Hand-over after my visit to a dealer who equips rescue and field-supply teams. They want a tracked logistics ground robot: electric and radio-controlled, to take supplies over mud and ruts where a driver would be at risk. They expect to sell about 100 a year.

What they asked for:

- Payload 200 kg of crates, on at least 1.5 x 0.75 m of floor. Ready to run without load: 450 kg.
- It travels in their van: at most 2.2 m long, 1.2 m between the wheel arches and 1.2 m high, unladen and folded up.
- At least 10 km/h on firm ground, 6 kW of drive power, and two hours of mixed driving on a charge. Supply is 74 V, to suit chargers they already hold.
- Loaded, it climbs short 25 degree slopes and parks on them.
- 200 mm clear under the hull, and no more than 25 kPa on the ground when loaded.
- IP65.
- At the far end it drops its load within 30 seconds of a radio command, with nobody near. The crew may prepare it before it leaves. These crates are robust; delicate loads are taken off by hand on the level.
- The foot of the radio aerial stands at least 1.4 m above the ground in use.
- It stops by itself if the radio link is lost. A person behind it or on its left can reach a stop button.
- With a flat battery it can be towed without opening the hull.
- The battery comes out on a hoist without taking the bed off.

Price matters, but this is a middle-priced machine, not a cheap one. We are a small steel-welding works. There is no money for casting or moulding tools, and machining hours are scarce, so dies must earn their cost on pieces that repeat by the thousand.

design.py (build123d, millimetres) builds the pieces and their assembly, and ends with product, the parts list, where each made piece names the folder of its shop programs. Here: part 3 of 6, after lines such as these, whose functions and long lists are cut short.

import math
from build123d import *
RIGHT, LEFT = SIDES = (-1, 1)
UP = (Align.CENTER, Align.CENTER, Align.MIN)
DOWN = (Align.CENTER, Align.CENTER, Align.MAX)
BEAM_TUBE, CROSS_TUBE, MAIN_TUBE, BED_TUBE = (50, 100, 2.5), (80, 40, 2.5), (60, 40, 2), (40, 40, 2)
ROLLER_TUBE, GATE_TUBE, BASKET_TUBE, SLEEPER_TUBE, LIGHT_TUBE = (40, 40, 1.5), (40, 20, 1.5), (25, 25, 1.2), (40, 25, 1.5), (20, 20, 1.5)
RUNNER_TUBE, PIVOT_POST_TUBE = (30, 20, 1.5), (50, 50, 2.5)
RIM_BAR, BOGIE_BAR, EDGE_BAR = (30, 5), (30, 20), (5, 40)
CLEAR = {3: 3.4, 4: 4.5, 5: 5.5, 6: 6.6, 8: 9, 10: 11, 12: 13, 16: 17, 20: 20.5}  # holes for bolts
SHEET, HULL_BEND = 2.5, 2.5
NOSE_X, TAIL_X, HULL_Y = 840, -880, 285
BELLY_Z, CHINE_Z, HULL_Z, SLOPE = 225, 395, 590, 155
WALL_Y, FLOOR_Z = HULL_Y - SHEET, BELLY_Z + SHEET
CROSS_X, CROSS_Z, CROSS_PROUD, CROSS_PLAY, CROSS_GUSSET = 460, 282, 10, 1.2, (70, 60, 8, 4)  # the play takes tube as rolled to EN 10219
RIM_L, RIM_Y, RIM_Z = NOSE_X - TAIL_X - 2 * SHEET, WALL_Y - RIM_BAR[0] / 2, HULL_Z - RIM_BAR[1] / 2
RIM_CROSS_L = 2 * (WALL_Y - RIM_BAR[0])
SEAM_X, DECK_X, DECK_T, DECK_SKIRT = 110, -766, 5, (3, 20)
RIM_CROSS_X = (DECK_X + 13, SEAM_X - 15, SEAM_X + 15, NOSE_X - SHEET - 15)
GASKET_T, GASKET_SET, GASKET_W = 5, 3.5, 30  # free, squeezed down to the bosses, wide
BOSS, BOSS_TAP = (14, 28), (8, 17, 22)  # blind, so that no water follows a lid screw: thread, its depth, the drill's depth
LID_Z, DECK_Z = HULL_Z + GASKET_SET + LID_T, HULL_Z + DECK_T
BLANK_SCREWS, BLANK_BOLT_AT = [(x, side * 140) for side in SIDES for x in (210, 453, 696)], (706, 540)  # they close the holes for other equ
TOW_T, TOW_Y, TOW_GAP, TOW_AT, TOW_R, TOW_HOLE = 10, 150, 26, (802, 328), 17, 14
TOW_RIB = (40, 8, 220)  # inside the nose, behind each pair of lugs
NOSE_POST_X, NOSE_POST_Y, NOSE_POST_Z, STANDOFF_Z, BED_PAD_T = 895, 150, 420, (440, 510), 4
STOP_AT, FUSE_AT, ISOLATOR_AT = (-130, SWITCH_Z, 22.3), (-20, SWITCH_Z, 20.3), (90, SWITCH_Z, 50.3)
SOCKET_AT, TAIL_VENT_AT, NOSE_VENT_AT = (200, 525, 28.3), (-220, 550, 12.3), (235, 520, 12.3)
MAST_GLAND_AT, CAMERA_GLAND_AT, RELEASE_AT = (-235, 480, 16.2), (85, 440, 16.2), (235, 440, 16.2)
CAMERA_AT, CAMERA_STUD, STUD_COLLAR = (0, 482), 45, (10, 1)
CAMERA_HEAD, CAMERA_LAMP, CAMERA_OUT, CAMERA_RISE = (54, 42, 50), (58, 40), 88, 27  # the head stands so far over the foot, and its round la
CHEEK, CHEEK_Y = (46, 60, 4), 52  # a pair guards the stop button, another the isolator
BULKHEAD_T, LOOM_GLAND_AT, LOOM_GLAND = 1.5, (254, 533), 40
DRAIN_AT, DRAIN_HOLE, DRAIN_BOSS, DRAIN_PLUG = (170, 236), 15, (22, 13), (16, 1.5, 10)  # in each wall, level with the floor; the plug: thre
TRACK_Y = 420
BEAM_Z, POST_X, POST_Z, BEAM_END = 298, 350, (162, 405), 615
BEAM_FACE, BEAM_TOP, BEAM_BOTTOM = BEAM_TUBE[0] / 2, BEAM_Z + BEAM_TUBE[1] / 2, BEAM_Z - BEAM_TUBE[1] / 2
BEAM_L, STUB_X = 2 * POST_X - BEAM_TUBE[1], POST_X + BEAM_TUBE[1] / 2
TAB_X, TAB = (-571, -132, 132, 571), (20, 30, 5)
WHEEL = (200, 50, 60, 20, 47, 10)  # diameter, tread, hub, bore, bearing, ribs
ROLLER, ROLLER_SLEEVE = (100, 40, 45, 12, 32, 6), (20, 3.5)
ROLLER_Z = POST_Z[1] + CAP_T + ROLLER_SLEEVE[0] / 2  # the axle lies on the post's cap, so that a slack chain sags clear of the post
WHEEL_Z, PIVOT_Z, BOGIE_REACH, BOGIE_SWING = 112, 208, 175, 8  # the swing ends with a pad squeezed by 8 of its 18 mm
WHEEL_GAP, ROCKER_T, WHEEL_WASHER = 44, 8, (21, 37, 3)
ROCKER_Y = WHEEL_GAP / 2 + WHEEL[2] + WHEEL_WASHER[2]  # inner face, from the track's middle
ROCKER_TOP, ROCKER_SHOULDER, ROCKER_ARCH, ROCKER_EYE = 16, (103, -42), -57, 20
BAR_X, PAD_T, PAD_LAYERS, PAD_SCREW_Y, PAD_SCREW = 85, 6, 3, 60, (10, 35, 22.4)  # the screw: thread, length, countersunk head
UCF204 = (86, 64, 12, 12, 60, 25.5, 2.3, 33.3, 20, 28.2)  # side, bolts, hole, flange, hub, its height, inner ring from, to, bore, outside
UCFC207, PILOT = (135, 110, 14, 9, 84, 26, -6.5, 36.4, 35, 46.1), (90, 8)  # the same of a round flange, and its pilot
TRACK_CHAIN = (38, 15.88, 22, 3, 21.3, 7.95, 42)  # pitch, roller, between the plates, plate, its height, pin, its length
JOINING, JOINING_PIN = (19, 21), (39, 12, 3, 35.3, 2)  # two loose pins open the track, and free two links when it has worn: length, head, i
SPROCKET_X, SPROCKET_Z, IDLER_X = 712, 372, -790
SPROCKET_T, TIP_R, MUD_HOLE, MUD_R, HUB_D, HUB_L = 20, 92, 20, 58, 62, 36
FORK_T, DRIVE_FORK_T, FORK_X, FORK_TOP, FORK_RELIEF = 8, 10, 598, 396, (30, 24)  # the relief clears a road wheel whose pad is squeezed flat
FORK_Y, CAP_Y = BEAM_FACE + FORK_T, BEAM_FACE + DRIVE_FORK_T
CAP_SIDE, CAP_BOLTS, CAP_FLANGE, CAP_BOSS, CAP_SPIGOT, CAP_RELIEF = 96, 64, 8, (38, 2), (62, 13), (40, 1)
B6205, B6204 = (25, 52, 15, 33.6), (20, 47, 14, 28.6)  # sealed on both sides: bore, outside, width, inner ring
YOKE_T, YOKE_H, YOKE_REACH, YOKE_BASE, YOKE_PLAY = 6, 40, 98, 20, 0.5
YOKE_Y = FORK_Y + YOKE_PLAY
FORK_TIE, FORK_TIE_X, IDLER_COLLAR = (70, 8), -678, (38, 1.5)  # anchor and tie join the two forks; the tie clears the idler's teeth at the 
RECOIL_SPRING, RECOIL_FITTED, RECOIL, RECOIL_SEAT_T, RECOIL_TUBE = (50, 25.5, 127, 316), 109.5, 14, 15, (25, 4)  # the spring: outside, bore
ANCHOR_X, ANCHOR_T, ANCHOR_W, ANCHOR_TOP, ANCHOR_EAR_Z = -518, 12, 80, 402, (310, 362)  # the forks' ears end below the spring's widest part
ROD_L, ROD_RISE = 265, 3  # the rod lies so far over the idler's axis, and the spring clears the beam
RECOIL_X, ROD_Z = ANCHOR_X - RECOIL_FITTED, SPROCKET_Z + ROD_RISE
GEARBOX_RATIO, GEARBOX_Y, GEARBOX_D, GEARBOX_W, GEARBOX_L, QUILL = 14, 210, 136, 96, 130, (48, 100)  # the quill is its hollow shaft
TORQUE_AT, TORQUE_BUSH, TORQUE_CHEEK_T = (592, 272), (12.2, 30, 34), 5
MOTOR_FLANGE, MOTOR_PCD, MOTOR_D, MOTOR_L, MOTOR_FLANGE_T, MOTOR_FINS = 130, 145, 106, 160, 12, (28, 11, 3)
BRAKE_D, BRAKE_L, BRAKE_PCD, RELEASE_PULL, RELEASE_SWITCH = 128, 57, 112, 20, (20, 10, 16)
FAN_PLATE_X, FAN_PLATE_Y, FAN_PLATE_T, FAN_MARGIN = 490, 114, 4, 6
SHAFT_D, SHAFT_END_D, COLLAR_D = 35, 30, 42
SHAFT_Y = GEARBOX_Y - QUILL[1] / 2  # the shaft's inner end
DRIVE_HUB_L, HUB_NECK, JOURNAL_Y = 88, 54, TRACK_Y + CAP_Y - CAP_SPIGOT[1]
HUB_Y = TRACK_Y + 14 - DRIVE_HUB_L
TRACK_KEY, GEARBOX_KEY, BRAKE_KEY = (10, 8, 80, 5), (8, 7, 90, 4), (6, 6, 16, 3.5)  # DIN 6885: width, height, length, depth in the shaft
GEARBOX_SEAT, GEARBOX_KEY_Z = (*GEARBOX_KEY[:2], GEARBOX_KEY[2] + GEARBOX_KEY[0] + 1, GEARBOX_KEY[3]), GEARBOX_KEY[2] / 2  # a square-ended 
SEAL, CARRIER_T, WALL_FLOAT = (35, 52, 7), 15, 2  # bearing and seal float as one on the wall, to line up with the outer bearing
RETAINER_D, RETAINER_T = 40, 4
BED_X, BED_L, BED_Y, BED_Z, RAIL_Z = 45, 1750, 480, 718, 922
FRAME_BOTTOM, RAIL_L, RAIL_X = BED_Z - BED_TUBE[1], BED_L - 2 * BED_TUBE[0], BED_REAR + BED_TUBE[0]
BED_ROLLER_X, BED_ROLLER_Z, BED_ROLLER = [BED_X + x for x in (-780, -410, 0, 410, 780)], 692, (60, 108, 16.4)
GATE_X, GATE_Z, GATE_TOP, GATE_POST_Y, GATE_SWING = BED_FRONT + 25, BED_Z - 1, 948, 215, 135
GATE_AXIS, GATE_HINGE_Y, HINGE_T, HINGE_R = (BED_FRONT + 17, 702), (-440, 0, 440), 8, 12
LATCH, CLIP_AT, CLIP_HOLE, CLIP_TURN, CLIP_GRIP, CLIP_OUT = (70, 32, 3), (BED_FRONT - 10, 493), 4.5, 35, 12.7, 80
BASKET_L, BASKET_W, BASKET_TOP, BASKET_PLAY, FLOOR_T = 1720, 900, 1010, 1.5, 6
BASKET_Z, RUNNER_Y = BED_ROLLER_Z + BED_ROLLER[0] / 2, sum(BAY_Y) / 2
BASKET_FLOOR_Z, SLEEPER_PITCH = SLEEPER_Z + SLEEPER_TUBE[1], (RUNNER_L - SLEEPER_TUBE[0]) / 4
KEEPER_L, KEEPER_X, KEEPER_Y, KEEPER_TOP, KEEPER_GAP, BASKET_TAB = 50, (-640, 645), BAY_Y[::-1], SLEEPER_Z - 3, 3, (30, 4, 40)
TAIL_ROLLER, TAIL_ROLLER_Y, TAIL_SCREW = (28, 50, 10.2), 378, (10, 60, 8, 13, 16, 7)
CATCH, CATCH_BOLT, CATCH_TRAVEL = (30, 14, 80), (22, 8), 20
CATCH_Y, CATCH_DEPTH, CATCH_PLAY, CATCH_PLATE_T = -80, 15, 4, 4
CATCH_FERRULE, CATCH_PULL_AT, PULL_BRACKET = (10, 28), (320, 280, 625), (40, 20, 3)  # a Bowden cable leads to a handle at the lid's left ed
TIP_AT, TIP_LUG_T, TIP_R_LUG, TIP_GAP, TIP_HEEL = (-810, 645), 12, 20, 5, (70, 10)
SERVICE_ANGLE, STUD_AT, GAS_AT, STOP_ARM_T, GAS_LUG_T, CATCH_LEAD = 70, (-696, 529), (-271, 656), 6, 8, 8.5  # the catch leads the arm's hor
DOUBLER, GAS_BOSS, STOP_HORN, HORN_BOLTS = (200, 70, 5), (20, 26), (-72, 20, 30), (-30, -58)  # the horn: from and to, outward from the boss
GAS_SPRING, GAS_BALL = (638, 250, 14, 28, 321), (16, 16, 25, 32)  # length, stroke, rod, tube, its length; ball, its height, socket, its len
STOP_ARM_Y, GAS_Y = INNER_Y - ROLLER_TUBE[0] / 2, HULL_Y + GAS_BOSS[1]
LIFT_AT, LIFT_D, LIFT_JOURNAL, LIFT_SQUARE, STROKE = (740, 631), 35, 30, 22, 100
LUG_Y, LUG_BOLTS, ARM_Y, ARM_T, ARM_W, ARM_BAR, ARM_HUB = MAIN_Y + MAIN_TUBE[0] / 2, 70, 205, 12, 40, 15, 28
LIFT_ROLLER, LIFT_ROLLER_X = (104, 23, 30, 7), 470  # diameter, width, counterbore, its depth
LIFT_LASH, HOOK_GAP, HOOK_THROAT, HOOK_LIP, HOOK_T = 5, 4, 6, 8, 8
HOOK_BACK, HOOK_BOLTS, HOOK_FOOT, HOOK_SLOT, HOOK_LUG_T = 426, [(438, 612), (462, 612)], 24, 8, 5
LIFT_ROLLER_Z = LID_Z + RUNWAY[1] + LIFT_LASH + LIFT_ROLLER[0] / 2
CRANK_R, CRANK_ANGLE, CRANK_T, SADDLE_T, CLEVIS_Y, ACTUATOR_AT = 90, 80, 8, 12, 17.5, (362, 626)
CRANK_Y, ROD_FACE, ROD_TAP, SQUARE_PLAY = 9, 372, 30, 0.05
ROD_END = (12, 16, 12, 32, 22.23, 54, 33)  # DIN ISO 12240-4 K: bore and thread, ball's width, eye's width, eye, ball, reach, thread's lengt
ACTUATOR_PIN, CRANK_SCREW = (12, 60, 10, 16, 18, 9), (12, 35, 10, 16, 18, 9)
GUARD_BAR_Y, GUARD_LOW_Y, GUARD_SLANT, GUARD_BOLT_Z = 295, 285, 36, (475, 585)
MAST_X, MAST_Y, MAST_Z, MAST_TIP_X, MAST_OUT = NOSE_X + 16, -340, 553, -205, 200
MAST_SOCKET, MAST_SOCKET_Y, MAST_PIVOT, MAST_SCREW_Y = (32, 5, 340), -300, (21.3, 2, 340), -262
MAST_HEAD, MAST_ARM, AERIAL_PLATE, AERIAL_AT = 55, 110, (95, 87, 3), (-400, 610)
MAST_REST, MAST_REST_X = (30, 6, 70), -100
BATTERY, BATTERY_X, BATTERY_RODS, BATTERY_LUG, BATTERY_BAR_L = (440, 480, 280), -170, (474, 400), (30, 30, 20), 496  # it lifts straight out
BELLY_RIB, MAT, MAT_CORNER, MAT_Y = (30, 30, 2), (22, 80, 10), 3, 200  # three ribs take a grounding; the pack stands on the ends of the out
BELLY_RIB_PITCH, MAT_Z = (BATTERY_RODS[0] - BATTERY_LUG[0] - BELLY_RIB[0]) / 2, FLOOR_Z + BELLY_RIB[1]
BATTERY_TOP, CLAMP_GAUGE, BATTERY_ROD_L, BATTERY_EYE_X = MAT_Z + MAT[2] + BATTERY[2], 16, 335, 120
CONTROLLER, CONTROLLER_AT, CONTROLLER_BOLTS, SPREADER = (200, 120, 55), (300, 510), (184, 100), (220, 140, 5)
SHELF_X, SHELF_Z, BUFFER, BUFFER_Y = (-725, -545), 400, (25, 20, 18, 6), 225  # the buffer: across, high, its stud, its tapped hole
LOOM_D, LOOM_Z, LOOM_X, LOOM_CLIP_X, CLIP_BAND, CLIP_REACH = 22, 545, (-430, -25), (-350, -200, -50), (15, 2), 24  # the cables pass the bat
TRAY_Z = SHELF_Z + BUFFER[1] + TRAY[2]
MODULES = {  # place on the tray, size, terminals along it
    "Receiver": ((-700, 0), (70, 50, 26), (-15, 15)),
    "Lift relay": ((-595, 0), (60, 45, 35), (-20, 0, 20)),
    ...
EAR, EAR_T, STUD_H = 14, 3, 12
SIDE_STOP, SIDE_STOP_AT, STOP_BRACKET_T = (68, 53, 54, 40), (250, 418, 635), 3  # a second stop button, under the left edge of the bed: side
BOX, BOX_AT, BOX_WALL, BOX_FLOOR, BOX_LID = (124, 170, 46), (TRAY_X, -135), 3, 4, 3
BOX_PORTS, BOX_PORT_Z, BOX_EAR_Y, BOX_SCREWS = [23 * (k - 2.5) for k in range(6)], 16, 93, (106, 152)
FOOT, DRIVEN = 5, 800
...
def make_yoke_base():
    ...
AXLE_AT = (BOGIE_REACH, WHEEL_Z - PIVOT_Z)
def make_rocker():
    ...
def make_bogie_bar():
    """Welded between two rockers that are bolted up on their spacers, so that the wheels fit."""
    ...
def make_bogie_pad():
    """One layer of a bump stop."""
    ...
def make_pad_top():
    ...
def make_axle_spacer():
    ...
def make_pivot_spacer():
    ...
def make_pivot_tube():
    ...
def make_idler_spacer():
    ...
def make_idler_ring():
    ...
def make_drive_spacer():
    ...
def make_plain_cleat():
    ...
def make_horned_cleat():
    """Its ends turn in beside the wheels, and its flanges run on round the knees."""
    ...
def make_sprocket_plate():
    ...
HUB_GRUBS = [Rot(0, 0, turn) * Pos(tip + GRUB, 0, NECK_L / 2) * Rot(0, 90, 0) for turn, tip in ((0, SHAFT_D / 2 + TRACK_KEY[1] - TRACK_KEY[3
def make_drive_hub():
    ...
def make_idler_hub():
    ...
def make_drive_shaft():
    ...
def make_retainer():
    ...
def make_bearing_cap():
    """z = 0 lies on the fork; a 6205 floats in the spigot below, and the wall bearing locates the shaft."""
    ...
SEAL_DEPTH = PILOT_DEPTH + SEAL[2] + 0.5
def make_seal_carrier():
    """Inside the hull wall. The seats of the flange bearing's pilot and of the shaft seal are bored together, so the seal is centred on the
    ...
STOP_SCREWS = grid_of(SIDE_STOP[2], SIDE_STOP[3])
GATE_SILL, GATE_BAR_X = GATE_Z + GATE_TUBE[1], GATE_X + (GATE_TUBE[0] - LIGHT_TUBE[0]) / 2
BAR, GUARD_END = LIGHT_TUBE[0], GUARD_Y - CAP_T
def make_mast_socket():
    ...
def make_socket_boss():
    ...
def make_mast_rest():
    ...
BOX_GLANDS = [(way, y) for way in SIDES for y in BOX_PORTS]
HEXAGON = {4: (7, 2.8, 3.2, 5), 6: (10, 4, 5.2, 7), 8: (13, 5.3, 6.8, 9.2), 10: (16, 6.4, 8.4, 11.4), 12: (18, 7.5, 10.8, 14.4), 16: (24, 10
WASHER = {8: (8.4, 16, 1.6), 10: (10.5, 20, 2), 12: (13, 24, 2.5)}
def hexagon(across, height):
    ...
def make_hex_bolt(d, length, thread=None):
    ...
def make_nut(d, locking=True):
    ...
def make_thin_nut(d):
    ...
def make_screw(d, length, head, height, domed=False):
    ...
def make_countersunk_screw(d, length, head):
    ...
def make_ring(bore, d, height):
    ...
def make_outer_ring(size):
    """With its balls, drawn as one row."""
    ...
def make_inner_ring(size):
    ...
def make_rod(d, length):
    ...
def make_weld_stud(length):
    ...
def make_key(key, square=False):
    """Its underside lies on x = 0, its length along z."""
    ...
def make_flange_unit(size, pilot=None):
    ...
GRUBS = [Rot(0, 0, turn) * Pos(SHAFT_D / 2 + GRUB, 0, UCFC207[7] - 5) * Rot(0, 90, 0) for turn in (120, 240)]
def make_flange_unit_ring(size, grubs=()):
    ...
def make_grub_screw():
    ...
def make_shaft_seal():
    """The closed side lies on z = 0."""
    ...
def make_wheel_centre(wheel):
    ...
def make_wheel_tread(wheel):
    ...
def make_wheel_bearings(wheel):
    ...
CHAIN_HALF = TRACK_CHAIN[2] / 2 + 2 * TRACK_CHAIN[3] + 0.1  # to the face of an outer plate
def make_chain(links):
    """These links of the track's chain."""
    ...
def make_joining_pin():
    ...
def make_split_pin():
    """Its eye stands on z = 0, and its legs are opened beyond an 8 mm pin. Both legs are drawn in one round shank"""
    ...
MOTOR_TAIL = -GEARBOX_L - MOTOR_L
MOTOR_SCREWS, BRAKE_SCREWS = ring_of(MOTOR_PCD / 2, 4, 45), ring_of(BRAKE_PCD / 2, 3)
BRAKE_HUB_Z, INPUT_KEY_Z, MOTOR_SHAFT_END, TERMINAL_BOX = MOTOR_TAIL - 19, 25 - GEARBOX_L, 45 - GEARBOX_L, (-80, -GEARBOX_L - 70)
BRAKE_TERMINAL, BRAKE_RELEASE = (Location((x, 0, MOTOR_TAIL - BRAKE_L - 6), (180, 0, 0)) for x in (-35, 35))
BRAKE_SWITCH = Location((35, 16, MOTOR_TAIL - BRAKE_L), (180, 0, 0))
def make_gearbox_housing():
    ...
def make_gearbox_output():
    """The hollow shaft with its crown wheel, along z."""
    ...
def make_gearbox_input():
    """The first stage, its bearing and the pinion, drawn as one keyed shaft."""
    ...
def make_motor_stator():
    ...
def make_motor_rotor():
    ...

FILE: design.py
def make_brake_body():
    with BuildPart() as body:
        with Locations((0, 0, MOTOR_TAIL)):
            Cylinder(BRAKE_D / 2, BRAKE_L, align=DOWN)
        with Locations((0, 0, MOTOR_TAIL - 9)):
            Cylinder(48, 9.2, align=DOWN, mode=Mode.SUBTRACT)
        with Locations((0, 0, MOTOR_TAIL)):
            Hole(19)
            holes(CLEAR[6], BRAKE_SCREWS)
        with Locations(BRAKE_TERMINAL, BRAKE_RELEASE):
            Cylinder(6, 8, align=DOWN)
    return body.part


def make_release_switch():
    """On the brake's back: the hand release opens it. Its lead leaves toward -x."""
    with BuildPart() as switch:
        Box(*RELEASE_SWITCH, align=UP)
        fillet(switch.edges().filter_by(Axis.Z), 2)
    return switch.part


def make_brake_disc():
    with BuildPart() as disc:
        with Locations((0, 0, MOTOR_TAIL - 9.1)):
            Cylinder(47, 9, align=DOWN)
            Cylinder(17, 20, align=DOWN)
        with Locations((0, 0, BRAKE_HUB_Z)):
            Hole(10)
            keyway(BRAKE_KEY, 20)
    return disc.part


def make_fan(size):
    """It blows toward -z; its corners are closed, so the screws clamp solid plastic."""
    side, depth, duct, hub, bolts = size
    with BuildPart() as fan:
        with BuildSketch():
            RectangleRounded(side, side, (side - bolts) / 2)
            Circle(duct / 2, mode=Mode.SUBTRACT)
        extrude(amount=depth)
        holes(4.3, grid_of(bolts, bolts))
        Cylinder(hub / 2, depth - 1, align=UP)
        with PolarLocations(0, 2):
            Box(duct + 2, 4, 3, align=UP)  # struts
        with PolarLocations((duct + hub) / 4 - 2, 7), Locations(Location((0, 0, depth / 2 + 1.5), (40, 0, 0))):
            Box((duct - hub) / 2, 20, 1.2)  # blades
    return fan.part


def fan_lead(size):
    return Location((-size[0] / 2, 0, size[1] / 2), (0, -90, 0))


PULL_DEPTH, PULL_STEM = 40, 30  # behind the panel


def make_pull_guide():
    return make_panel_part([(11, 0), (11, 10)], 16, PULL_DEPTH, 8.2)


def make_pull_handle():
    with BuildPart() as handle:
        with Locations((0, 0, -PULL_STEM)):
            Cylinder(4, 66, align=UP)
        with Locations((0, 0, 12)):
            Cylinder(7, 20, align=UP)
        with Locations((0, 0, 36)):
            Cylinder(8, 64, rotation=(0, 90, 0))
    return handle.part


def make_catch():
    """The case of a spring latch; its mouth lies on z = 0."""
    with BuildPart() as case:
        Box(*CATCH, align=DOWN)
        Box(CATCH_BOLT[0] + 0.2, CATCH_BOLT[1] + 0.2, CATCH[2] - 4, align=DOWN, mode=Mode.SUBTRACT)
        Hole(3.1)
    return case.part


def make_basket_catch():
    """With a ferrule for the Bowden cable's sheath."""
    with BuildPart() as case:
        add(make_catch())
        with Locations((0, 0, -CATCH[2])):
            Cylinder(CATCH_FERRULE[0] / 2, CATCH_FERRULE[1], align=DOWN)
        Hole(3.1)
    return case.part


CATCH_STEM = CATCH[2] + 4


def make_basket_catch_bolt():
    """Bevelled toward -x, so that what comes from there presses it in."""
    half, out, heel = CATCH_BOLT[0] / 2, CATCH_TRAVEL + 1, CATCH_TRAVEL + 4 - CATCH[2]
    with BuildPart() as bolt:
        extrude(outline([(-half, heel), (half, heel), (half, out), (half - 1, out), (-half, 1)], plane=Plane.XZ), CATCH_BOLT[1] / 2, both=True)
        Cylinder(3, CATCH_STEM, align=DOWN)
    return bolt.part


def make_catch_bolt():
    """With a ring, to draw it back by hand."""
    with BuildPart() as bolt:
        add(make_basket_catch_bolt())
        with Locations(Location((0, 0, -CATCH_STEM - 12), (90, 0, 0))):
            Cylinder(15, 4)
            Cylinder(11, 4, mode=Mode.SUBTRACT)
    return bolt.part


def ball_socket(way):
    """About a ball stud on the origin, its shank toward way along x."""
    ball, rise, head, reach = GAS_BALL
    with BuildPart() as socket:
        with Locations((0, 0, rise - 0.3 * ball)):
            Cylinder(head / 2, ball, align=UP)
        with Locations(Location((0, 0, rise + 1), (0, 90 * way, 0))):
            Cylinder(5, reach, align=UP)
        with Locations((0, 0, rise)):
            Sphere(ball / 2 + 0.1, mode=Mode.SUBTRACT)
    return socket.part


def make_ball_stud():
    ball, rise = GAS_BALL[:2]
    with BuildPart() as stud:
        hexagon(13, 5.5)
        Cylinder(4.3, rise, align=UP)
        Cylinder(10 / 2, 20, align=DOWN)
        with Locations((0, 0, rise)):
            Sphere(ball / 2)
    return stud.part


def make_gas_spring():
    """At its fitted length; tube and rod are one piece"""
    _, _, rod, d, length = GAS_SPRING
    with BuildPart() as spring:
        with Locations(Location((GAS_BALL[3], 0, GAS_BALL[1]), (0, 90, 0))):
            Cylinder(d / 2, length, align=UP)
            Cylinder(rod / 2, GAS_SHUT - 2 * GAS_BALL[3], align=UP)
        add(ball_socket(1))
        add(ball_socket(-1).moved(Pos(GAS_SHUT, 0)))
    return spring.part


ACTUATOR_NECK, ACTUATOR_GEARS, ACTUATOR_TUBE, ACTUATOR_MOTOR = 26, (56, 47), 185, (58, 110, 45)  # the motor: across, long, its axis from the rear pin


def make_actuator_case():
    """The rear pin lies along y at the origin, and the rod runs toward +z. The motor lies across it, so that a hand crank reaches its shaft from the left of the bed."""
    (side, deep), (d, length, axis) = ACTUATOR_GEARS, ACTUATOR_MOTOR
    with BuildPart() as case:
        Cylinder(16, 32, rotation=(90, 0, 0))
        Box(32, 32, ACTUATOR_NECK, align=UP)
        with BuildSketch(Plane.XY.offset(ACTUATOR_NECK)):
            RectangleRounded(side, side, 8)
        extrude(amount=deep)
        with Locations((0, 0, ACTUATOR_NECK + deep)):
            Cylinder(25, ACTUATOR_TUBE, align=UP)
            Cylinder(15.05, ACTUATOR_TUBE, align=UP, mode=Mode.SUBTRACT)
        with Locations(Location((0, side / 2 - 1, axis), (-90, 0, 0))):
            Cylinder(d / 2, length, align=UP)
            Cylinder(6, length + 8, align=UP)  # for the hand crank
        cross_holes(12.2, [(0, 0, 0)], "y")
    return case.part


def make_actuator_rod():
    with BuildPart() as rod:
        with Locations((0, 0, ROD_FACE)):
            Cylinder(15, ROD_FACE - STROKE - 80, align=DOWN)
            Hole(ROD_END[0] / 2, ROD_TAP)
    return rod.part


def make_rod_end():
    """About its ball; the stud points to -z."""
    d, _, width, eye, ball, reach, _ = ROD_END
    with BuildPart() as body:
        Cylinder(eye / 2, width, rotation=(90, 0, 0))
        fillet(body.edges().filter_by(GeomType.CIRCLE), 1.5)
        with Locations((0, 0, 3 - eye / 2)):
            Cylinder(d / 2, reach + 3 - eye / 2, align=DOWN)
        Sphere(ball / 2 + 0.03, mode=Mode.SUBTRACT)
    return body.part


def make_rod_end_ball():
    d, width, _, _, ball = ROD_END[:5]
    with BuildPart() as inner:
        Sphere(ball / 2)
        Box(2 * ball, width, 2 * ball, mode=Mode.INTERSECT)
        cross_holes(d, [(0, 0, 0)], "y")
    return inner.part


BATTERY_POSTS = ((-185, 110), (-185, 70), (-185, 150), (-185, -60))  # plus, minus, charging port, CAN plug
BATTERY_EYES = [(way * BATTERY_EYE_X, 0) for way in SIDES]


def make_battery():
    with BuildPart() as pack:
        Box(*BATTERY, align=UP)
        fillet(pack.edges().filter_by(Axis.Z), 10)
        with Locations(*[(x, y, BATTERY[2]) for x, y in BATTERY_POSTS]):
            Cylinder(12, 4, align=UP)
            Cylinder(5, STUD_H, align=UP)
        with Locations(*[(x, y, BATTERY[2]) for x, y in BATTERY_EYES]):
            Hole(8 / 2, 18)
    return pack.part


CONTROLLER_STUDS = (-72, -48, -24, 0, 24, 48, 72)  # plus, minus, control, Hall sensors, then the phases
CONTROLLER_BASE = 6


def make_controller():
    length, width, height = CONTROLLER
    with BuildPart() as controller:
        Box(length, width, CONTROLLER_BASE, align=UP)
        with BuildSketch():
            RectangleRounded(length - 36, width, 6)
        extrude(amount=height)
        with Locations(*[(x, 0, height) for x in CONTROLLER_STUDS]):
            Cylinder(7, STUD_H, align=UP)
        holes(CLEAR[6], grid_of(*CONTROLLER_BOLTS))
    return controller.part


def make_module(size, terminals):
    """A cased unit with two ears and its terminals on top."""
    length, width, height = size
    with BuildPart() as module:
        Box(*size, align=UP)
        fillet(module.edges().filter_by(Axis.Z), 4)
        with BuildSketch():
            RectangleRounded(length + 2 * EAR, 20, 5)
        extrude(amount=EAR_T)
        with Locations(*[(x, 0, height) for x in terminals]):
            Cylinder(5, STUD_H, align=UP)
        holes(CLEAR[5], grid_of(length + EAR, 0)[::2])
    return module.part


def make_buffer():
    with BuildPart() as buffer:
        Cylinder(BUFFER[0] / 2, BUFFER[1], align=UP)
        Cylinder(3, BUFFER[2], align=DOWN)
        with Locations((0, 0, BUFFER[1])):
            Hole(3, BUFFER[3])
    return buffer.part


def make_p_clip():
    """Its tab lies on z = 0, the hole at the origin, the loop toward +y."""
    width, t = CLIP_BAND
    with BuildPart() as clip:
        with BuildSketch(Plane.YZ):
            with Locations((-width / 2, 0)):
                Rectangle(CLIP_REACH + width / 2, t, align=(Align.MIN, Align.MIN))
            with Locations((CLIP_REACH, LOOM_D / 2 + t + 0.1)):
                Circle(LOOM_D / 2 + t)
                Circle(LOOM_D / 2, mode=Mode.SUBTRACT)
        extrude(amount=width / 2, both=True)
        Hole(CLEAR[6] / 2)
    return clip.part


def make_panel_part(front, thread, depth, bore=0):
    """A fitting for one hole: front is its outline (radius, z) above the panel, the thread runs depth below it."""
    with BuildPart() as fitting:
        revolve(half_section([(bore / 2, -depth), (thread / 2, -depth), (thread / 2, 0), *front, (bore / 2, front[-1][1])]), Axis.Z)
    return fitting.part


def make_panel_nut(thread, height=5):
    with BuildPart() as nut:
        hexagon(thread + (3 if thread < 14 else 6), height)
        Hole(thread / 2)
    return nut.part


def make_gland(thread, bore=None):
    r = 0.66 * thread if thread > 12 else 8.3
    return make_panel_part([(r, 0), (r, 3.5), (r - 3, 3.5), (r - 3, 5.5), (r, 5.5), (r, thread + 3), (r - 3, thread + 9)], thread, 8, bore or thread / 2)


STOP_HEAD = [(14.7, 0), (14.7, 11), (9, 11), (9, 20), (20, 20), (20, 31), (12, 39)]


def make_stop_button():
    return make_panel_part(STOP_HEAD, 22, 47)


SIDE_STOP_LEAD = Location((-SIDE_STOP[0] / 2 - 20, 0, 14), (0, -90, 0))


def make_side_stop():
    side, depth = SIDE_STOP[:2]
    with BuildPart() as station:
        Box(side, side, depth, align=UP)
        fillet(station.edges().filter_by(Axis.Z), 5)
        with Locations((0, 0, depth)):
            add(make_ring(58, 64, 30))  # guard ring
            add(make_panel_part(STOP_HEAD, 22, 10))
        with Locations(SIDE_STOP_LEAD):
            Cylinder(11, 21, align=DOWN)
        with Locations(*STOP_SCREWS):
            Cylinder(4 / 2, 10, align=UP, mode=Mode.SUBTRACT)
    return station.part


ISOLATOR_STUDS, FUSE_DEPTH = (-14, 14), 50


def make_isolator():
    with BuildPart() as switch:
        add(make_panel_part([(34, 0), (34, 6), (24, 10), (24, 16)], 50, 35))
        with Locations((0, 0, 16)):
            Box(46, 12, 16, align=UP)
        with Locations(*[(x, 0, -35) for x in ISOLATOR_STUDS]):
            Cylinder(5, STUD_H, align=DOWN)
    return switch.part


def make_aerial():
    coils = [(r, 52 + 6 * k + z) for k in range(3) for r, z in ((12, 0), (15, 1.5), (15, 4.5))]
    with BuildPart() as aerial:
        add(make_panel_part([(17, 0), (17, 6), (22, 6), (22, 36), (19, 37), (19, 48), (15, 52), *coils, (12, 70), (16, 70), (19, 74), (19, 105), (18, 106), (18, 420), (14, 426)], 20, 22))
        with PolarLocations(22.5, 12), Locations((0, 0, 6)):
            Cylinder(2.5, 31, align=UP, mode=Mode.SUBTRACT)  # flutes of the nut
    return aerial.part


def make_camera():
    """A hooded head over a round lamp, on one arm. It looks along z, and y is up."""
    (width, height, depth), (lamp, bowl) = CAMERA_HEAD, CAMERA_LAMP
    with BuildPart() as camera:
        with Locations((0, CAMERA_RISE, CAMERA_OUT)):
            Box(width, height, depth, align=DOWN)
        fillet(camera.edges().filter_by(Axis.Z), 14)
        fillet(camera.edges().group_by(Axis.Z)[0], 8)
        with BuildSketch(Plane.XY.offset(CAMERA_OUT)):  # hood
            with Locations((0, CAMERA_RISE)):
                RectangleRounded(width, height, 14)
                with Locations((0, -4)):
                    RectangleRounded(width - 5, height + 3, 11.5, mode=Mode.SUBTRACT)
        extrude(amount=6)
        with Locations((0, CAMERA_RISE, CAMERA_OUT)):  # lens
            Cylinder(15, 4, align=UP)
            Cone(7, 12, 4, align=UP, mode=Mode.SUBTRACT)
        with BuildPart(mode=Mode.PRIVATE) as light:
            r = lamp / 2
            revolve(half_section([(0, -bowl), (r - 3, -bowl, 18), (r - 3, -8), (r, -8), (r, 4, 2), (r - 5, 4), (r - 5, 1), (0, 1)]), Axis.Z)
        with Locations((0, -CAMERA_RISE, CAMERA_OUT)):
            add(light.part)
        with BuildSketch():  # foot
            RectangleRounded(2 * CAMERA_STUD + 18, 24, 6)
        extrude(amount=4)
        Cylinder(12, CAMERA_OUT - 14, align=UP)  # arm
        with Locations(*[(way * CAMERA_STUD, 0) for way in SIDES]):
            Hole(CLEAR[6] / 2)
            Cylinder(STUD_COLLAR[0] / 2 + 0.5, STUD_COLLAR[1] + 0.5, align=UP, mode=Mode.SUBTRACT)
    return camera.part


def tool_case(height, ribs):
    """One of the two upper cases, with its latches toward -y."""
    length, width, corner = CASE
    rim, wall, face = height - CASE_LID, CASE_RECESS - width / 2, -width / 2
    with BuildPart() as case:
        Box(length - 2 * CASE_RECESS, width - 2 * CASE_RECESS, rim, align=UP)
        with BuildSketch(mode=Mode.PRIVATE) as plan:
            Rectangle(length, width)
            chamfer(plan.vertices(), corner)
        with BuildSketch(mode=Mode.PRIVATE) as guards:
            add(plan.sketch)
            Rectangle(2 * LATCH_X, width, mode=Mode.SUBTRACT)
            Rectangle(length, width - 4 * corner, mode=Mode.SUBTRACT)
        with BuildPart(mode=Mode.PRIVATE) as lid:
            extrude(plan.sketch, CASE_LID)
            chamfer(lid.edges().group_by(Axis.Z)[-1], 6)
        extrude(plan.sketch.moved(Pos(0, 0, rim - 15)), 12)  # rim
        extrude(guards.sketch.moved(Pos(0, 0, 10)), rim - 60)  # corner guards
        with Locations((0, 0, rim)):
            add(lid.part)
        with Locations(*[(0, 0, z) for z in (25, 55, 85)]):
            Box(length - 6, width - 4 * corner, 8)  # ribs across the ends
        with Locations(*[(x, 0, 15) for x in ribs]):
            Box(8, width - 4, rim - 25, align=UP)
        for way in SIDES:
            with Locations((way * LATCH_X, wall, height - 3)):
                Box(CASE_LATCH[0], CASE_RECESS + 8, CASE_LATCH[1], align=(Align.CENTER, Align.MAX, Align.MAX))
            with Locations((way * LATCH_X, face, height - 85)):
                Box(26, 20, 26, mode=Mode.SUBTRACT)
        with Locations((0, wall, rim + 5)):
            Box(CASE_HANDLE[0], CASE_RECESS + 6, 50, align=(Align.CENTER, Align.MAX, Align.MIN))  # lid grip
    return case.part


def make_tool_cases():
    """A ribbed tub and two cases, which latch together."""
    (length, width, _), (tub, middle, top), (span, drop, bar) = CASE, CASE_HEIGHTS, CASE_HANDLE
    with BuildPart() as stack:
        add(ribbed_box(length, width, tub, 100, 70))
        with Locations((0, 0, tub)):
            add(tool_case(middle, [60 * k for k in range(-2, 3)]))
        with Locations((0, 0, tub + middle)):
            add(tool_case(top, [way * (span / 2 + 25) for way in SIDES]))
        with BuildSketch(Plane((0, -width / 2 - 4, tub + middle + top - CASE_LID - 12), x_dir=(1, 0, 0), z_dir=(0, 1, 0))):  # the carrying handle hangs down
            Rectangle(span, drop, align=(Align.CENTER, Align.MIN))
            Rectangle(span - 2 * bar, drop - bar, align=(Align.CENTER, Align.MIN), mode=Mode.SUBTRACT)
        extrude(amount=CASE_RECESS + 4)
    return stack.part


def ribbed_box(length, width, height, side_pitch, end_pitch):
    with BuildPart() as box:
        with BuildSketch(Plane.XY.offset(FOOT)):
            RectangleRounded(length - 12, width - 12, 12)
        extrude(amount=height - FOOT)
        with BuildSketch(Plane.XY.offset(height - 35)):  # rim
            RectangleRounded(length, width, 12)
        extrude(amount=25)
        with Locations((0, 0, FOOT)):  # ribs
            with GridLocations(side_pitch, 0, (length - 40) // side_pitch + 1, 1):
                Box(16, width, height - 30, align=UP)
            with GridLocations(0, end_pitch, 1, (width - 40) // end_pitch + 1):
                Box(length, 16, height - 30, align=UP)
        with GridLocations(0, width - 80, 1, 2):
            Box(length - 60, 30, FOOT, align=UP)  # skids
    return box.part


def make_crate():
    return ribbed_box(*CRATE, 100, 100)


def make_strap():
    """It lashes cases and crate to the basket's middle and rear posts, and passes inside the bed's posts, so that the basket can roll out"""
    wide, t, _ = STRAP
    front, rear, near, far = CASE_AT[0] + CASE[0] / 2, CRATE_X - CRATE[0] / 2, CASE_AT[1] - CASE[1] / 2, CASE_AT[1] + CASE[1] / 2
    post, side = BED_X - BASKET_L / 2, -BASKET_W / 2
    with BuildPart() as strap:
        with BuildSketch():
            inside = outline([(post, side), (BED_X + BASKET_TUBE[0] / 2, side), (front, near), (front, far), (rear, far), (post, side + BASKET_TUBE[0])])
            add(offset(inside, t, mode=Mode.PRIVATE))
            add(inside, mode=Mode.SUBTRACT)
        extrude(amount=wide / 2, both=True)
        with Locations((post + 60, side - t, 0)):
            Box(40, 10, wide + 10, align=(Align.CENTER, Align.MAX, Align.CENTER))  # buckle
    return strap.part


# Places

def across(x, y, z, way=RIGHT, turn=0):
    """z points along y toward way; x is turned up from the robot's x by turn."""
    return Pos(x, y, z) * Rot(-90 * way, 0, 0) * Rot(0, 0, -way * turn)


def upright(y, t, x=0, z=0, turn=0):
    """For a plate that is drawn as seen from the right, with its middle at y."""
    return across(x, y + t / 2, z, RIGHT, turn)


def along_x(x, y, z, way=1):
    return Plane((x, y, z), x_dir=(0, way, 0), z_dir=(way, 0, 0)).location


def along_y(x, y, z, way=1):
    return Plane((x, y, z), x_dir=(-way, 0, 0), z_dir=(0, way, 0)).location


def copies(piece, places):
    return [place * piece for place in places]


OVER = Rot(180, 0, 0)
BOGIES = [(x, side * TRACK_Y, side) for side in SIDES for x in (-POST_X, POST_X)]
AXLES = [(x + end * BOGIE_REACH, y, side) for x, y, side in BOGIES for end in SIDES]
TRACKS = [(side * TRACK_Y, side) for side in SIDES]
BED_ROLLERS = [(x, side) for side in SIDES for x in BED_ROLLER_X]
BED_ENDS = [Pos(2 * BED_X, 0, 0) * Rot(0, 0, 180), Location()]  # rear, front
CLIPS = [(BED_X + end * (CLIP_AT[0] - BED_X), end * side * CLIP_AT[1]) for end in SIDES for side in SIDES]
ACTUATOR_ANGLE = bearing_of(ACTUATOR_AT, CRANK_PIN)
PIVOT_FACE_Y, NUT_16, HOOK_Y = LUG_Y + TIP_GAP, HEXAGON[16][2], ARM_Y + (ARM_T - HOOK_T) / 2
KEY_TURN, GUIDE_X = 90, BED_L / 2 - 62
TAIL_ROLLER_X, TAIL_LUG_Y = 2 * BED_X - GATE_AXIS[0], TAIL_SCREW[1] / 2
WING_SCREW_TIP = MAST_X - math.sqrt((MAST_PIVOT[0] / 2 - MAST_PIVOT[1]) ** 2 - 4 ** 2)

if __name__ == "__main__":
    wheels = [across(x, y + way * WHEEL_GAP / 2, WHEEL_Z, way) for x, y, _ in AXLES for way in SIDES]
    rollers = [across(x, y + way * (BEAM_FACE + WASHER[12][2]), ROLLER_Z, way) for x, y, _ in BOGIES for way in SIDES]
    pivots = [across(x, y + way * BEAM_FACE, PIVOT_Z, way, 180 * (x < 0)) for x, y, _ in BOGIES for way in SIDES]
    pivot_bolts = [(x + dx, y, PIVOT_Z + dz, side) for x, y, side in BOGIES for dx, dz in grid_of(UCF204[1], UCF204[1])]
    through = [(x + dx, y, PIVOT_Z + dz, side) for x, y, side in BOGIES for dx, dz in ((0, 0), (-AXLE_AT[0], AXLE_AT[1]), AXLE_AT)]

    pads = [(x + end * BAR_X, y, PIVOT_Z + ROCKER_TOP) for x, y, _ in BOGIES for end in SIDES]
    chains = [upright(y, 0) for y, _ in TRACKS]
    joining_pins = [across(TRACK_PINS[k][0], y - side * CHAIN_HALF, TRACK_PINS[k][1], -side) for y, side in TRACKS for k in JOINING]
    cleats = [[Pos(x, y, z) * Rot(0, -way, 0) * Pos(0, 0, PLATE_HALF) for y, _ in TRACKS for (x, z), way in links_of(TRACK_PINS)[kind::2]] for kind in (0, 1)]
    units = [Pos(SPROCKET_X, side * GEARBOX_Y, SPROCKET_Z) * Rot(0, 90, 0) for side in SIDES]

    def on_shafts(y, turned_in=False):
        return [across(SPROCKET_X, side * y, SPROCKET_Z, -side if turned_in else side, KEY_TURN) for side in SIDES]

    def torque_arms(inward):
        return [across(TORQUE_AT[0], side * (GEARBOX_Y - inward), TORQUE_AT[1], -side) for side in SIDES]

    wall_units, hubs = on_shafts(HULL_Y), on_shafts(HUB_Y)
    grubs = [[unit * grub for grub in GRUBS] + [hub * grub for grub in HUB_GRUBS] for unit, hub in zip(wall_units, hubs)]
    caps = [across(SPROCKET_X, y + side * CAP_Y, SPROCKET_Z, side) for y, side in TRACKS]
    idler_bearings = [across(IDLER_X, y + way * (HUB_L / 2 - B6204[2]), SPROCKET_Z, way) for y, _ in TRACKS for way in SIDES]
    lift_ends = [across(LIFT_AT[0], side * (ARM_Y + ARM_T), LIFT_AT[1], side) for side in SIDES]
    retainers = on_shafts(SHAFT_Y, True) + lift_ends
    gate_hinges = [end * across(GATE_AXIS[0], y, GATE_AXIS[1], LEFT if y > 0 else RIGHT) for end in BED_ENDS for y in GATE_HINGE_Y]
    gate_posts = [end * Pos(GATE_X, side * (BED_Y - GATE_TUBE[1] / 2), GATE_SILL) for end in BED_ENDS for side in SIDES]
    actuator = Pos(ACTUATOR_AT[0], 0, ACTUATOR_AT[1]) * Rot(0, 90 - ACTUATOR_ANGLE, 0)
    controllers = [across(CONTROLLER_AT[0], side * WALL_Y, CONTROLLER_AT[1], -side) for side in SIDES]
    studs = [place * Pos(x, y) for place in controllers for x, y in grid_of(*CONTROLLER_BOLTS)]
    camera = along_x(NOSE_X, *CAMERA_AT)
    battery_rods = [(BATTERY_X + x, y) for x, y in grid_of(*BATTERY_RODS)]
    loom_studs = [along_y(x, side * WALL_Y, LOOM_Z - CLIP_REACH, -side) for side in SIDES for x in LOOM_CLIP_X]
    fans = [across(FAN_PLATE_X, side * FAN_PLATE_Y, SPROCKET_Z, -side) for side in SIDES]
    bay_fan = along_x(BAY_FAN_X, 0, SPROCKET_Z, -1) * Rot(0, 0, -90)
    drains = [across(DRAIN_AT[0], side * HULL_Y, DRAIN_AT[1], side) for side in SIDES]
    blank_bolts = [across(BLANK_BOLT_AT[0], side * HULL_Y, BLANK_BOLT_AT[1], side) for side in SIDES]
    hook_bolts = [across(x, side * (HOOK_Y - HOOK_LUG_T), z, -side) for side in SIDES for x, z in HOOK_BOLTS]
    lead = STOP_BEARING + CATCH_LEAD
    basket_catches, catch_pull = [Pos(x, CATCH_Y, CATCH_TOP) for x in (CATCH_X, SECOND_CATCH_X)], along_y(*CATCH_PULL_AT)
    bed_catch = Pos(TIP_AT[0], STOP_ARM_Y + CATCH[1] / 2, TIP_AT[1]) * Rot(0, 90 - lead, 0) * Pos(0, 0, STUD_R - GAS_BOSS[0] / 2 - 4)
    wall_bolts = [place * Pos(x, y, UCFC207[3]) for place in wall_units for x, y in WALL_BOLTS]
    tip_bosses = [across(TIP_AT[0], side * PIVOT_FACE_Y, TIP_AT[1], side) for side in SIDES]
    pivot_posts = [Pos(TIP_AT[0], side * (PIVOT_FACE_Y + PIVOT_POST_TUBE[1] / 2), DECK_Z) for side in SIDES]
    gas_ends = [across(x, GAS_Y, z, LEFT, bearing_of(GAS_AT, STUD_AT)) for x, z in (GAS_AT, STUD_AT)]
    tail_rollers = [BED_ENDS[0] * across(GATE_AXIS[0], -side * TAIL_ROLLER_Y, GATE_AXIS[1]) for side in SIDES]
    keepers = [(x, side * y, side * math.copysign(1, RUNNER_Y - y)) for x, y in zip(KEEPER_X, KEEPER_Y) for side in SIDES]
    side_stop = across(*SIDE_STOP_AT, LEFT)
    roller_pivots = [across(LIFT_ROLLER_X, side * (ARM_Y + ARM_T), LIFT_ROLLER_Z, side) for side in SIDES]
    actuator_pin, crank_pin = (across(x, -screw[1] / 2, z) for (x, z), screw in ((ACTUATOR_AT, ACTUATOR_PIN), (CRANK_PIN, CRANK_SCREW)))
    box = Pos(*BOX_AT, TRAY_Z)
    box_glands = [box * along_x(way * BOX[0] / 2, y, BOX_PORT_Z, way) for way, y in BOX_GLANDS]
    hull_glands = [along_x(TAIL_X, *at[:2], -1) for at in TAIL_HOLES[-2:]] + [along_x(NOSE_X, *at[:2]) for at in NOSE_HOLES[:2]]
    loom_glands = [along_x(SEAM_X - BULKHEAD_T / 2, side * LOOM_GLAND_AT[0], LOOM_GLAND_AT[1], -1) for side in SIDES]
    release = along_x(NOSE_X, *RELEASE_AT[:2])
    stop, isolator, socket, fuse = (along_x(TAIL_X, y, z, -1) for y, z, _ in TAIL_HOLES[:4])
    vents = [along_x(TAIL_X, *TAIL_VENT_AT[:2], -1), along_x(NOSE_X, *NOSE_VENT_AT[:2])]
    behind = Pos(0, 0, -SHEET) * OVER
    aerial = along_x(MAST_TIP_X - AERIAL_PLATE[2] / 2, *AERIAL_AT, -1)
    tube, cargo_z = BASKET_TUBE[0], BASKET_FLOOR_Z + FLOOR_T
    mounted = {name: Pos(*at, TRAY_Z) * make_module(size, terminals) for name, (at, size, terminals) in MODULES.items()}

    assembly = Compound(children=[
        Location() * make_belly(),  # Belly-1
        *copies(make_hull_side(), [upright(side * (HULL_Y - SHEET / 2), SHEET) for side in SIDES]),  # Hull side
        along_x(SEAM_X - BULKHEAD_T / 2, 0, 0) * make_bulkhead(),  # Bulkhead-1
        *copies(make_rim_bar(), [along_x(TAIL_X + SHEET, side * RIM_Y, RIM_Z) for side in SIDES]),  # Rim bar
        *copies(make_rim_cross_bar(), [along_y(x, -RIM_CROSS_L / 2, RIM_Z) for x in RIM_CROSS_X]),  # Rim cross bar
        Pos(0, 0, HULL_Z) * make_tail_deck(),  # Tail deck-1
        *copies(make_deck_rib(), [along_x(TIP_AT[0] + way * PIVOT_POST_TUBE[0] / 2, 0, 0, -way) for way in SIDES]),  # Deck rib
        *copies(make_deck_skirt(), [along_x(TAIL_X, side * (HULL_Y + DECK_SKIRT[0] / 2), DECK_Z - DECK_SKIRT[1] / 2) for side in SIDES]),  # Deck skirt
        *copies(make_lid_boss(), [Pos(x, y, HULL_Z + GASKET_SET - BOSS[1]) for x, y in LID_HOLES] + [Pos(x, y, DECK_Z - BOSS[1]) for x, y in TAIL_EYES]),  # Lid boss
        *copies(make_pivot_post(), pivot_posts),  # Pivot post
        *copies(make_pivot_post_cap(), [post * Pos(0, 0, PIVOT_POST_L) for post in pivot_posts]),  # Pivot post cap
        *copies(make_pivot_boss(), tip_bosses),  # Pivot boss
        *copies(make_cross_tube(), [along_y(end * CROSS_X, -CROSS_L / 2, CROSS_Z) for end in SIDES]),  # Cross tube
        *copies(make_cross_tube_cap(), [along_y(end * CROSS_X, side * CROSS_L / 2, CROSS_Z, side) for side in SIDES for end in SIDES]),  # Cross tube cap
        *copies(make_cross_gusset(), [along_x(end * CROSS_X - side * CROSS_GUSSET[3] / 2, side * HULL_Y, CROSS_TOP, side) for side in SIDES for end in SIDES]),  # Cross gusset
        *copies(make_tow_lug(), [upright(side * TOW_Y + way * (TOW_GAP + TOW_T) / 2, TOW_T) for side in SIDES for way in SIDES]),  # Tow lug
        *copies(make_tow_rib(), [Pos(NOSE_X - SLOPE / 2, side * TOW_Y, (BELLY_Z + CHINE_Z) / 2) * Rot(0, 90 - SLOPE_ANGLE, 0) * Pos(-SHEET - TOW_RIB[0] / 2, 0, -TOW_RIB[2] / 2) for side in SIDES]),  # Tow rib
        *copies(make_post_standoff(), [along_x(NOSE_X, side * NOSE_POST_Y, z) for side in SIDES for z in STANDOFF_Z]),  # Post standoff
        *copies(make_nose_post(), [Pos(NOSE_POST_X, side * NOSE_POST_Y, NOSE_POST_Z) for side in SIDES]),  # Nose post
        *copies(make_nose_post_cap(), [Pos(NOSE_POST_X, side * NOSE_POST_Y, NOSE_POST_Z + NOSE_POST_L) for side in SIDES]),  # Nose post cap
        *copies(make_bed_pad(), [Pos(NOSE_POST_X, side * NOSE_POST_Y, FRAME_BOTTOM - BED_PAD_T) for side in SIDES]),  # Bed pad
        *copies(make_post_sleeve(), [along_x(NOSE_POST_X - BED_TUBE[0] / 2, side * NOSE_POST_Y, z) for side in SIDES for z in GUARD_BOLT_Z]),  # Post sleeve
        *copies(make_torque_cheek(), [upright(side * GEARBOX_Y + way * (TORQUE_BUSH[2] + TORQUE_CHEEK_T) / 2, TORQUE_CHEEK_T) for side in SIDES for way in SIDES]),  # Torque cheek
        *copies(make_fan_plate(), [upright(side * (FAN_PLATE_Y + FAN_PLATE_T / 2), FAN_PLATE_T, FAN_PLATE_X, SPROCKET_Z) for side in SIDES]),  # Fan plate
        bay_fan * Rot(0, 0, 90) * Pos(0, 0, -FAN_PLATE_T) * make_bay_fan_plate(),  # Bay fan plate-1
        *copies(make_switch_cheek(), [upright(y + way * CHEEK_Y, CHEEK[2], TAIL_X, z) for y, z, _ in (STOP_AT, ISOLATOR_AT) for way in SIDES]),  # Switch cheek
        across(STUD_AT[0], HULL_Y, STUD_AT[1], LEFT) * make_doubler(),  # Doubler-1
        *copies(make_gas_boss(), [place * Pos(0, 0, -GAS_BOSS[1]) for place in gas_ends]),  # Gas boss
        *copies(make_shelf(), [along_y(x, -WALL_Y, SHELF_Z - RIM_BAR[1] / 2) for x in SHELF_X]),  # Shelf
        *copies(make_battery_lug(), [Pos(x, y, FLOOR_Z) for x, y in battery_rods]),  # Battery lug
        *copies(make_belly_rib(), [along_y(BATTERY_X + k * BELLY_RIB_PITCH, -WALL_Y, FLOOR_Z + BELLY_RIB[1] / 2) for k in (-1, 0, 1)]),  # Belly rib
        *copies(make_drain_boss(), drains),  # Drain boss
        along_y(MAST_X, MAST_SOCKET_Y, MAST_Z) * make_mast_socket(),  # Mast socket-1
        along_x(MAST_X + MAST_SOCKET[0] / 2, MAST_SCREW_Y, MAST_Z) * make_socket_boss(),  # Socket boss-1
        along_y(MAST_REST_X, -HULL_Y, MAST_Z - (BAR + MAST_REST[1]) / 2, RIGHT) * make_mast_rest(),  # Mast rest-1
        *copies(make_weld_stud(20), studs),  # Controller stud
        *copies(make_weld_stud(12), [camera * Pos(way * CAMERA_STUD, 0) for way in SIDES]),  # Camera stud
        *copies(make_weld_stud(12), loom_studs),  # Loom stud

        *copies(make_beam(), [along_x(-BEAM_L / 2, y, BEAM_Z) for y, _ in TRACKS]),  # Beam
        *copies(make_bogie_post(), [Pos(x, y, POST_Z[0]) * Rot(0, 0, 90) for x, y, _ in BOGIES]),  # Bogie post
        *copies(make_pivot_sleeve(), [across(x, y + BEAM_FACE, z) for x, y, z, _ in pivot_bolts]),  # Pivot sleeve
        *copies(make_beam_stub(), [along_x(end * STUB_X, y, BEAM_Z, end) for y, _ in TRACKS for end in SIDES]),  # Beam stub
        *copies(make_beam_cap(), [Pos(x, y, POST_Z[1]) * Rot(0, 0, 90) for x, y, _ in BOGIES]),  # Beam cap
        *copies(make_beam_cap(), [along_x(end * BEAM_END, y, BEAM_Z, end) for y, _ in TRACKS for end in SIDES]),  # Beam cap
        *copies(make_beam_tab(), [upright(y + side * (BEAM_FACE - 2 * TAB[2]), TAB[2], x, BEAM_BOTTOM) for y, side in TRACKS for x in TAB_X]),  # Beam tab
        *copies(make_drive_fork(), [upright(y + side * (BEAM_FACE + DRIVE_FORK_T / 2), DRIVE_FORK_T) for y, side in TRACKS]),  # Drive fork
        *copies(make_idler_fork(), [upright(y + way * (BEAM_FACE + FORK_T / 2), FORK_T) for y, _ in TRACKS for way in SIDES]),  # Idler fork
        *copies(make_tension_anchor(), [along_x(ANCHOR_X, y, ROD_Z) for y, _ in TRACKS]),  # Tension anchor
        *copies(make_fork_tie(), [upright(y, BEAM_TUBE[0], FORK_TIE_X, BEAM_Z, 90) for y, _ in TRACKS]),  # Fork tie

        *copies(make_flange_unit(UCF204), pivots),  # Pivot bearing
        *copies(make_flange_unit_ring(UCF204), pivots),  # Pivot bearing ring
        *copies(make_hex_bolt(10, 90), [across(x, y + side * (BEAM_FACE + UCF204[3]), z, side) for x, y, z, side in pivot_bolts]),  # Pivot bearing bolt
        *copies(make_nut(10), [across(x, y - side * (BEAM_FACE + UCF204[3]), z, -side) for x, y, z, side in pivot_bolts]),  # Pivot bearing nut
        *copies(make_pivot_tube(), [across(x, y + BEAM_FACE + UCF204[6], PIVOT_Z) for x, y, _ in BOGIES]),  # Pivot tube
        *copies(make_pivot_spacer(), [place * Pos(0, 0, UCF204[7]) for place in pivots]),  # Pivot spacer
        *copies(make_rocker(), [upright(y + way * (ROCKER_Y + ROCKER_T / 2), ROCKER_T, x, PIVOT_Z) for x, y, _ in BOGIES for way in SIDES]),  # Rocker
        *copies(make_bogie_bar(), [along_y(x, y - ROCKER_Y, z - BOGIE_BAR[1] / 2) for x, y, z in pads]),  # Bogie bar
        *copies(make_bogie_pad(), [Pos(x, y, z + k * PAD_T) for x, y, z in pads for k in range(PAD_LAYERS - 1)]),  # Bogie pad
        *copies(make_pad_top(), [Pos(x, y, z + (PAD_LAYERS - 1) * PAD_T) for x, y, z in pads]),  # Pad top
        *copies(make_countersunk_screw(*PAD_SCREW), [Pos(x, y + way * PAD_SCREW_Y, z + PAD_LAYERS * PAD_T) for x, y, z in pads for way in SIDES]),  # Pad screw
        *copies(make_hex_bolt(20, 220, 52), [across(x, y + side * (ROCKER_Y + ROCKER_T), z, side) for x, y, z, side in through]),  # Bogie bolt
        *copies(make_nut(20), [across(x, y - side * (ROCKER_Y + ROCKER_T), z, -side) for x, y, z, side in through]),  # Bogie nut
        *copies(make_axle_spacer(), [across(x, y + WHEEL_GAP / 2, WHEEL_Z) for x, y, _ in AXLES]),  # Axle spacer
        *copies(make_wheel_centre(WHEEL), wheels),  # Road wheel
        *copies(make_wheel_tread(WHEEL), wheels),  # Road wheel tread
        *copies(make_wheel_bearings(WHEEL), wheels),  # Road wheel bearings
        *copies(make_ring(*WHEEL_WASHER), [place * Pos(0, 0, WHEEL[2]) for place in wheels]),  # Wheel washer
        *copies(make_wheel_centre(ROLLER), rollers),  # Return roller
        *copies(make_wheel_tread(ROLLER), rollers),  # Return roller tread
        *copies(make_wheel_bearings(ROLLER), rollers),  # Return roller bearings
        *copies(make_roller_sleeve(), [across(x, y + BEAM_FACE, ROLLER_Z) for x, y, _ in BOGIES]),  # Roller sleeve
        *copies(make_ring(*WASHER[12]), [at for place in rollers for at in (place * OVER, place * Pos(0, 0, ROLLER[2]))]),  # Roller washer
        *copies(make_hex_bolt(12, 170, 36), [across(x, y + side * (BEAM_FACE + 2 * WASHER[12][2] + ROLLER[2]), ROLLER_Z, side) for x, y, side in BOGIES]),  # Roller bolt
        *copies(make_nut(12), [across(x, y - side * (BEAM_FACE + 2 * WASHER[12][2] + ROLLER[2]), ROLLER_Z, -side) for x, y, side in BOGIES]),  # Roller nut

        *copies(make_chain(UPPER_LINKS), chains),  # Track chain
        *copies(make_chain(RUN_LINKS[0]), chains),  # Chain front run
        *copies(make_chain(RUN_LINKS[1]), chains),  # Chain ground run
        *copies(make_chain(RUN_LINKS[2]), chains),  # Chain rising run
        *copies(make_chain(RUN_LINKS[3]), chains),  # Chain hanging run
        *copies(make_plain_cleat(), cleats[0]),  # Plain cleat
        *copies(make_horned_cleat(), cleats[1]),  # Horned cleat
        *copies(make_joining_pin(), joining_pins),  # Joining pin
        *copies(make_split_pin(), [Pos((place * Pos(0, 0, -JOINING_PIN[3])).position) * OVER * Pos(0, 0, TRACK_CHAIN[5] / 2 + 0.1) for place in joining_pins]),  # Split pin
        *copies(make_sprocket_plate(), [upright(y, SPROCKET_T, x, SPROCKET_Z, gap_angle((x, SPROCKET_Z), wrap)) for x, wrap in ((SPROCKET_X, 0), (IDLER_X, 135)) for y, _ in TRACKS]),  # Sprocket plate

        *copies(make_idler_hub(), [upright(y, HUB_L, IDLER_X, SPROCKET_Z) for y, _ in TRACKS]),  # Idler hub
        *copies(make_outer_ring(B6204), idler_bearings),  # Idler bearing
        *copies(make_inner_ring(B6204), idler_bearings),  # Idler bearing ring
        *copies(make_idler_ring(), [upright(y, HUB_L - 2 * B6204[2], IDLER_X, SPROCKET_Z) for y, _ in TRACKS]),  # Idler ring
        *copies(make_idler_spacer(), [place * Pos(0, 0, B6204[2]) for place in idler_bearings]),  # Idler spacer
        *copies(make_yoke_leg(), [upright(y + way * (YOKE_Y + YOKE_T / 2), YOKE_T, IDLER_X, SPROCKET_Z) for y, _ in TRACKS for way in SIDES]),  # Yoke leg
        *copies(make_yoke_base(), [along_y(IDLER_X + YOKE_REACH + YOKE_BASE / 2, y - YOKE_Y, SPROCKET_Z) for y, _ in TRACKS]),  # Yoke base
        *copies(make_rod(16, ROD_L), [along_x(IDLER_X + YOKE_REACH + ROD_L, y, ROD_Z) for y, _ in TRACKS]),  # Tension rod
        *copies(make_nut(16, False), [along_x(RECOIL_X - RECOIL_SEAT_T - NUT_16, y, ROD_Z) for y, _ in TRACKS]),  # Tension nut
        *copies(make_recoil_seat(), [along_x(RECOIL_X - RECOIL_SEAT_T, y, ROD_Z) for y, _ in TRACKS]),  # Recoil seat
        *copies(make_recoil_tube(), [along_x(RECOIL_X, y, ROD_Z) for y, _ in TRACKS]),  # Recoil tube
        *copies(make_ring(RECOIL_SPRING[1], RECOIL_SPRING[0], RECOIL_FITTED), [along_x(RECOIL_X, y, ROD_Z) for y, _ in TRACKS]),  # Recoil spring
        *copies(make_nut(16), [along_x(ANCHOR_X + ANCHOR_T, y, ROD_Z) for y, _ in TRACKS]),  # Anchor nut
        *copies(make_thin_nut(16), [along_x(IDLER_X + YOKE_REACH + YOKE_BASE, y, ROD_Z) for y, _ in TRACKS]),  # Jam nut
        *copies(make_hex_bolt(20, 110, 46), [across(IDLER_X, y + side * (YOKE_Y + YOKE_T), SPROCKET_Z, side) for y, side in TRACKS]),  # Idler bolt
        *copies(make_nut(20), [across(IDLER_X, y - side * (YOKE_Y + YOKE_T), SPROCKET_Z, -side) for y, side in TRACKS]),  # Idler nut

        *copies(make_drive_shaft(), on_shafts(SHAFT_Y + 0.5)),  # Drive shaft
        *copies(make_drive_hub(), hubs),  # Drive hub
        *copies(make_key(TRACK_KEY), [place * Pos(SHAFT_D / 2 - TRACK_KEY[3], 0) for place in on_shafts(HUB_Y + DRIVE_HUB_L / 2)]),  # Sprocket key
        *copies(make_drive_spacer(), on_shafts(HULL_Y + UCFC207[7])),  # Drive spacer
        *copies(make_flange_unit(UCFC207, PILOT), wall_units),  # Wall bearing
        *copies(make_flange_unit_ring(UCFC207, GRUBS), wall_units),  # Wall bearing ring
        *copies(make_grub_screw(), [at for k in range(2) for at in grubs[k]]),  # Grub screw
        *copies(make_ring(*WASHER[12]), wall_bolts),  # Wall bearing washer
        *copies(make_hex_bolt(12, 30), [place * Pos(0, 0, WASHER[12][2]) for place in wall_bolts]),  # Wall bearing bolt
        *copies(make_seal_carrier(), [place * Pos(0, 0, -SHEET - CARRIER_T) for place in wall_units]),  # Seal carrier
        *copies(make_shaft_seal(), [place * Pos(0, 0, -SHEET) * OVER * Pos(0, 0, SEAL_DEPTH - SEAL[2]) for place in wall_units]),  # Shaft seal
        *copies(make_bearing_cap(), caps),  # Bearing cap
        *copies(make_outer_ring(B6205), on_shafts(JOURNAL_Y)),  # Cap bearing
        *copies(make_inner_ring(B6205), on_shafts(JOURNAL_Y)),  # Cap bearing ring
        *copies(make_ring(*WASHER[10]), [place * Pos(x, y, CAP_FLANGE) for place in caps for x, y in CAP_HOLES]),  # Cap washer
        *copies(make_hex_bolt(10, 20), [place * Pos(x, y, CAP_FLANGE + WASHER[10][2]) for place in caps for x, y in CAP_HOLES]),  # Cap bolt
        *copies(make_key(GEARBOX_KEY, True), [place * Pos(SHAFT_END_D / 2 - GEARBOX_KEY[3], 0, GEARBOX_KEY_Z) for place in on_shafts(SHAFT_Y + 0.5)]),  # Gearbox key
        *copies(make_retainer(), retainers),  # Retainer
        *copies(make_hex_bolt(10, 20), [place * Pos(0, 0, RETAINER_T) for place in retainers]),  # Retainer bolt
        *copies(make_gearbox_housing(), units),  # Gearbox
        *copies(make_gearbox_output(), [across(SPROCKET_X, side * GEARBOX_Y, SPROCKET_Z, LEFT, KEY_TURN) for side in SIDES]),  # Gearbox output
        *copies(make_gearbox_input(), units),  # Gearbox input
        *copies(make_ring(*TORQUE_BUSH), torque_arms(-TORQUE_BUSH[2] / 2)),  # Torque bush
        *copies(make_hex_bolt(12, 65, 30), torque_arms(TORQUE_BUSH[2] / 2 + TORQUE_CHEEK_T)),  # Torque bolt
        *copies(make_nut(12, False), [place * OVER for place in torque_arms(-TORQUE_BUSH[2] / 2 - TORQUE_CHEEK_T)]),  # Torque nut
        *copies(make_motor_stator(), units),  # Motor stator
        *copies(make_motor_rotor(), units),  # Motor rotor
        *copies(make_screw(8, 25, 13, 8), [place * Pos(x, y, -GEARBOX_L - MOTOR_FLANGE_T) * OVER for place in units for x, y in MOTOR_SCREWS]),  # Motor screw
        *copies(make_brake_body(), units),  # Brake
        *copies(make_brake_disc(), units),  # Brake disc
        *copies(make_release_switch(), [place * BRAKE_SWITCH for place in units]),  # Release switch
        *copies(make_key(BRAKE_KEY), [place * Pos(r - BRAKE_KEY[3], 0, z) for place in units for r, z in ((11, INPUT_KEY_Z), (10, BRAKE_HUB_Z))]),  # Motor key
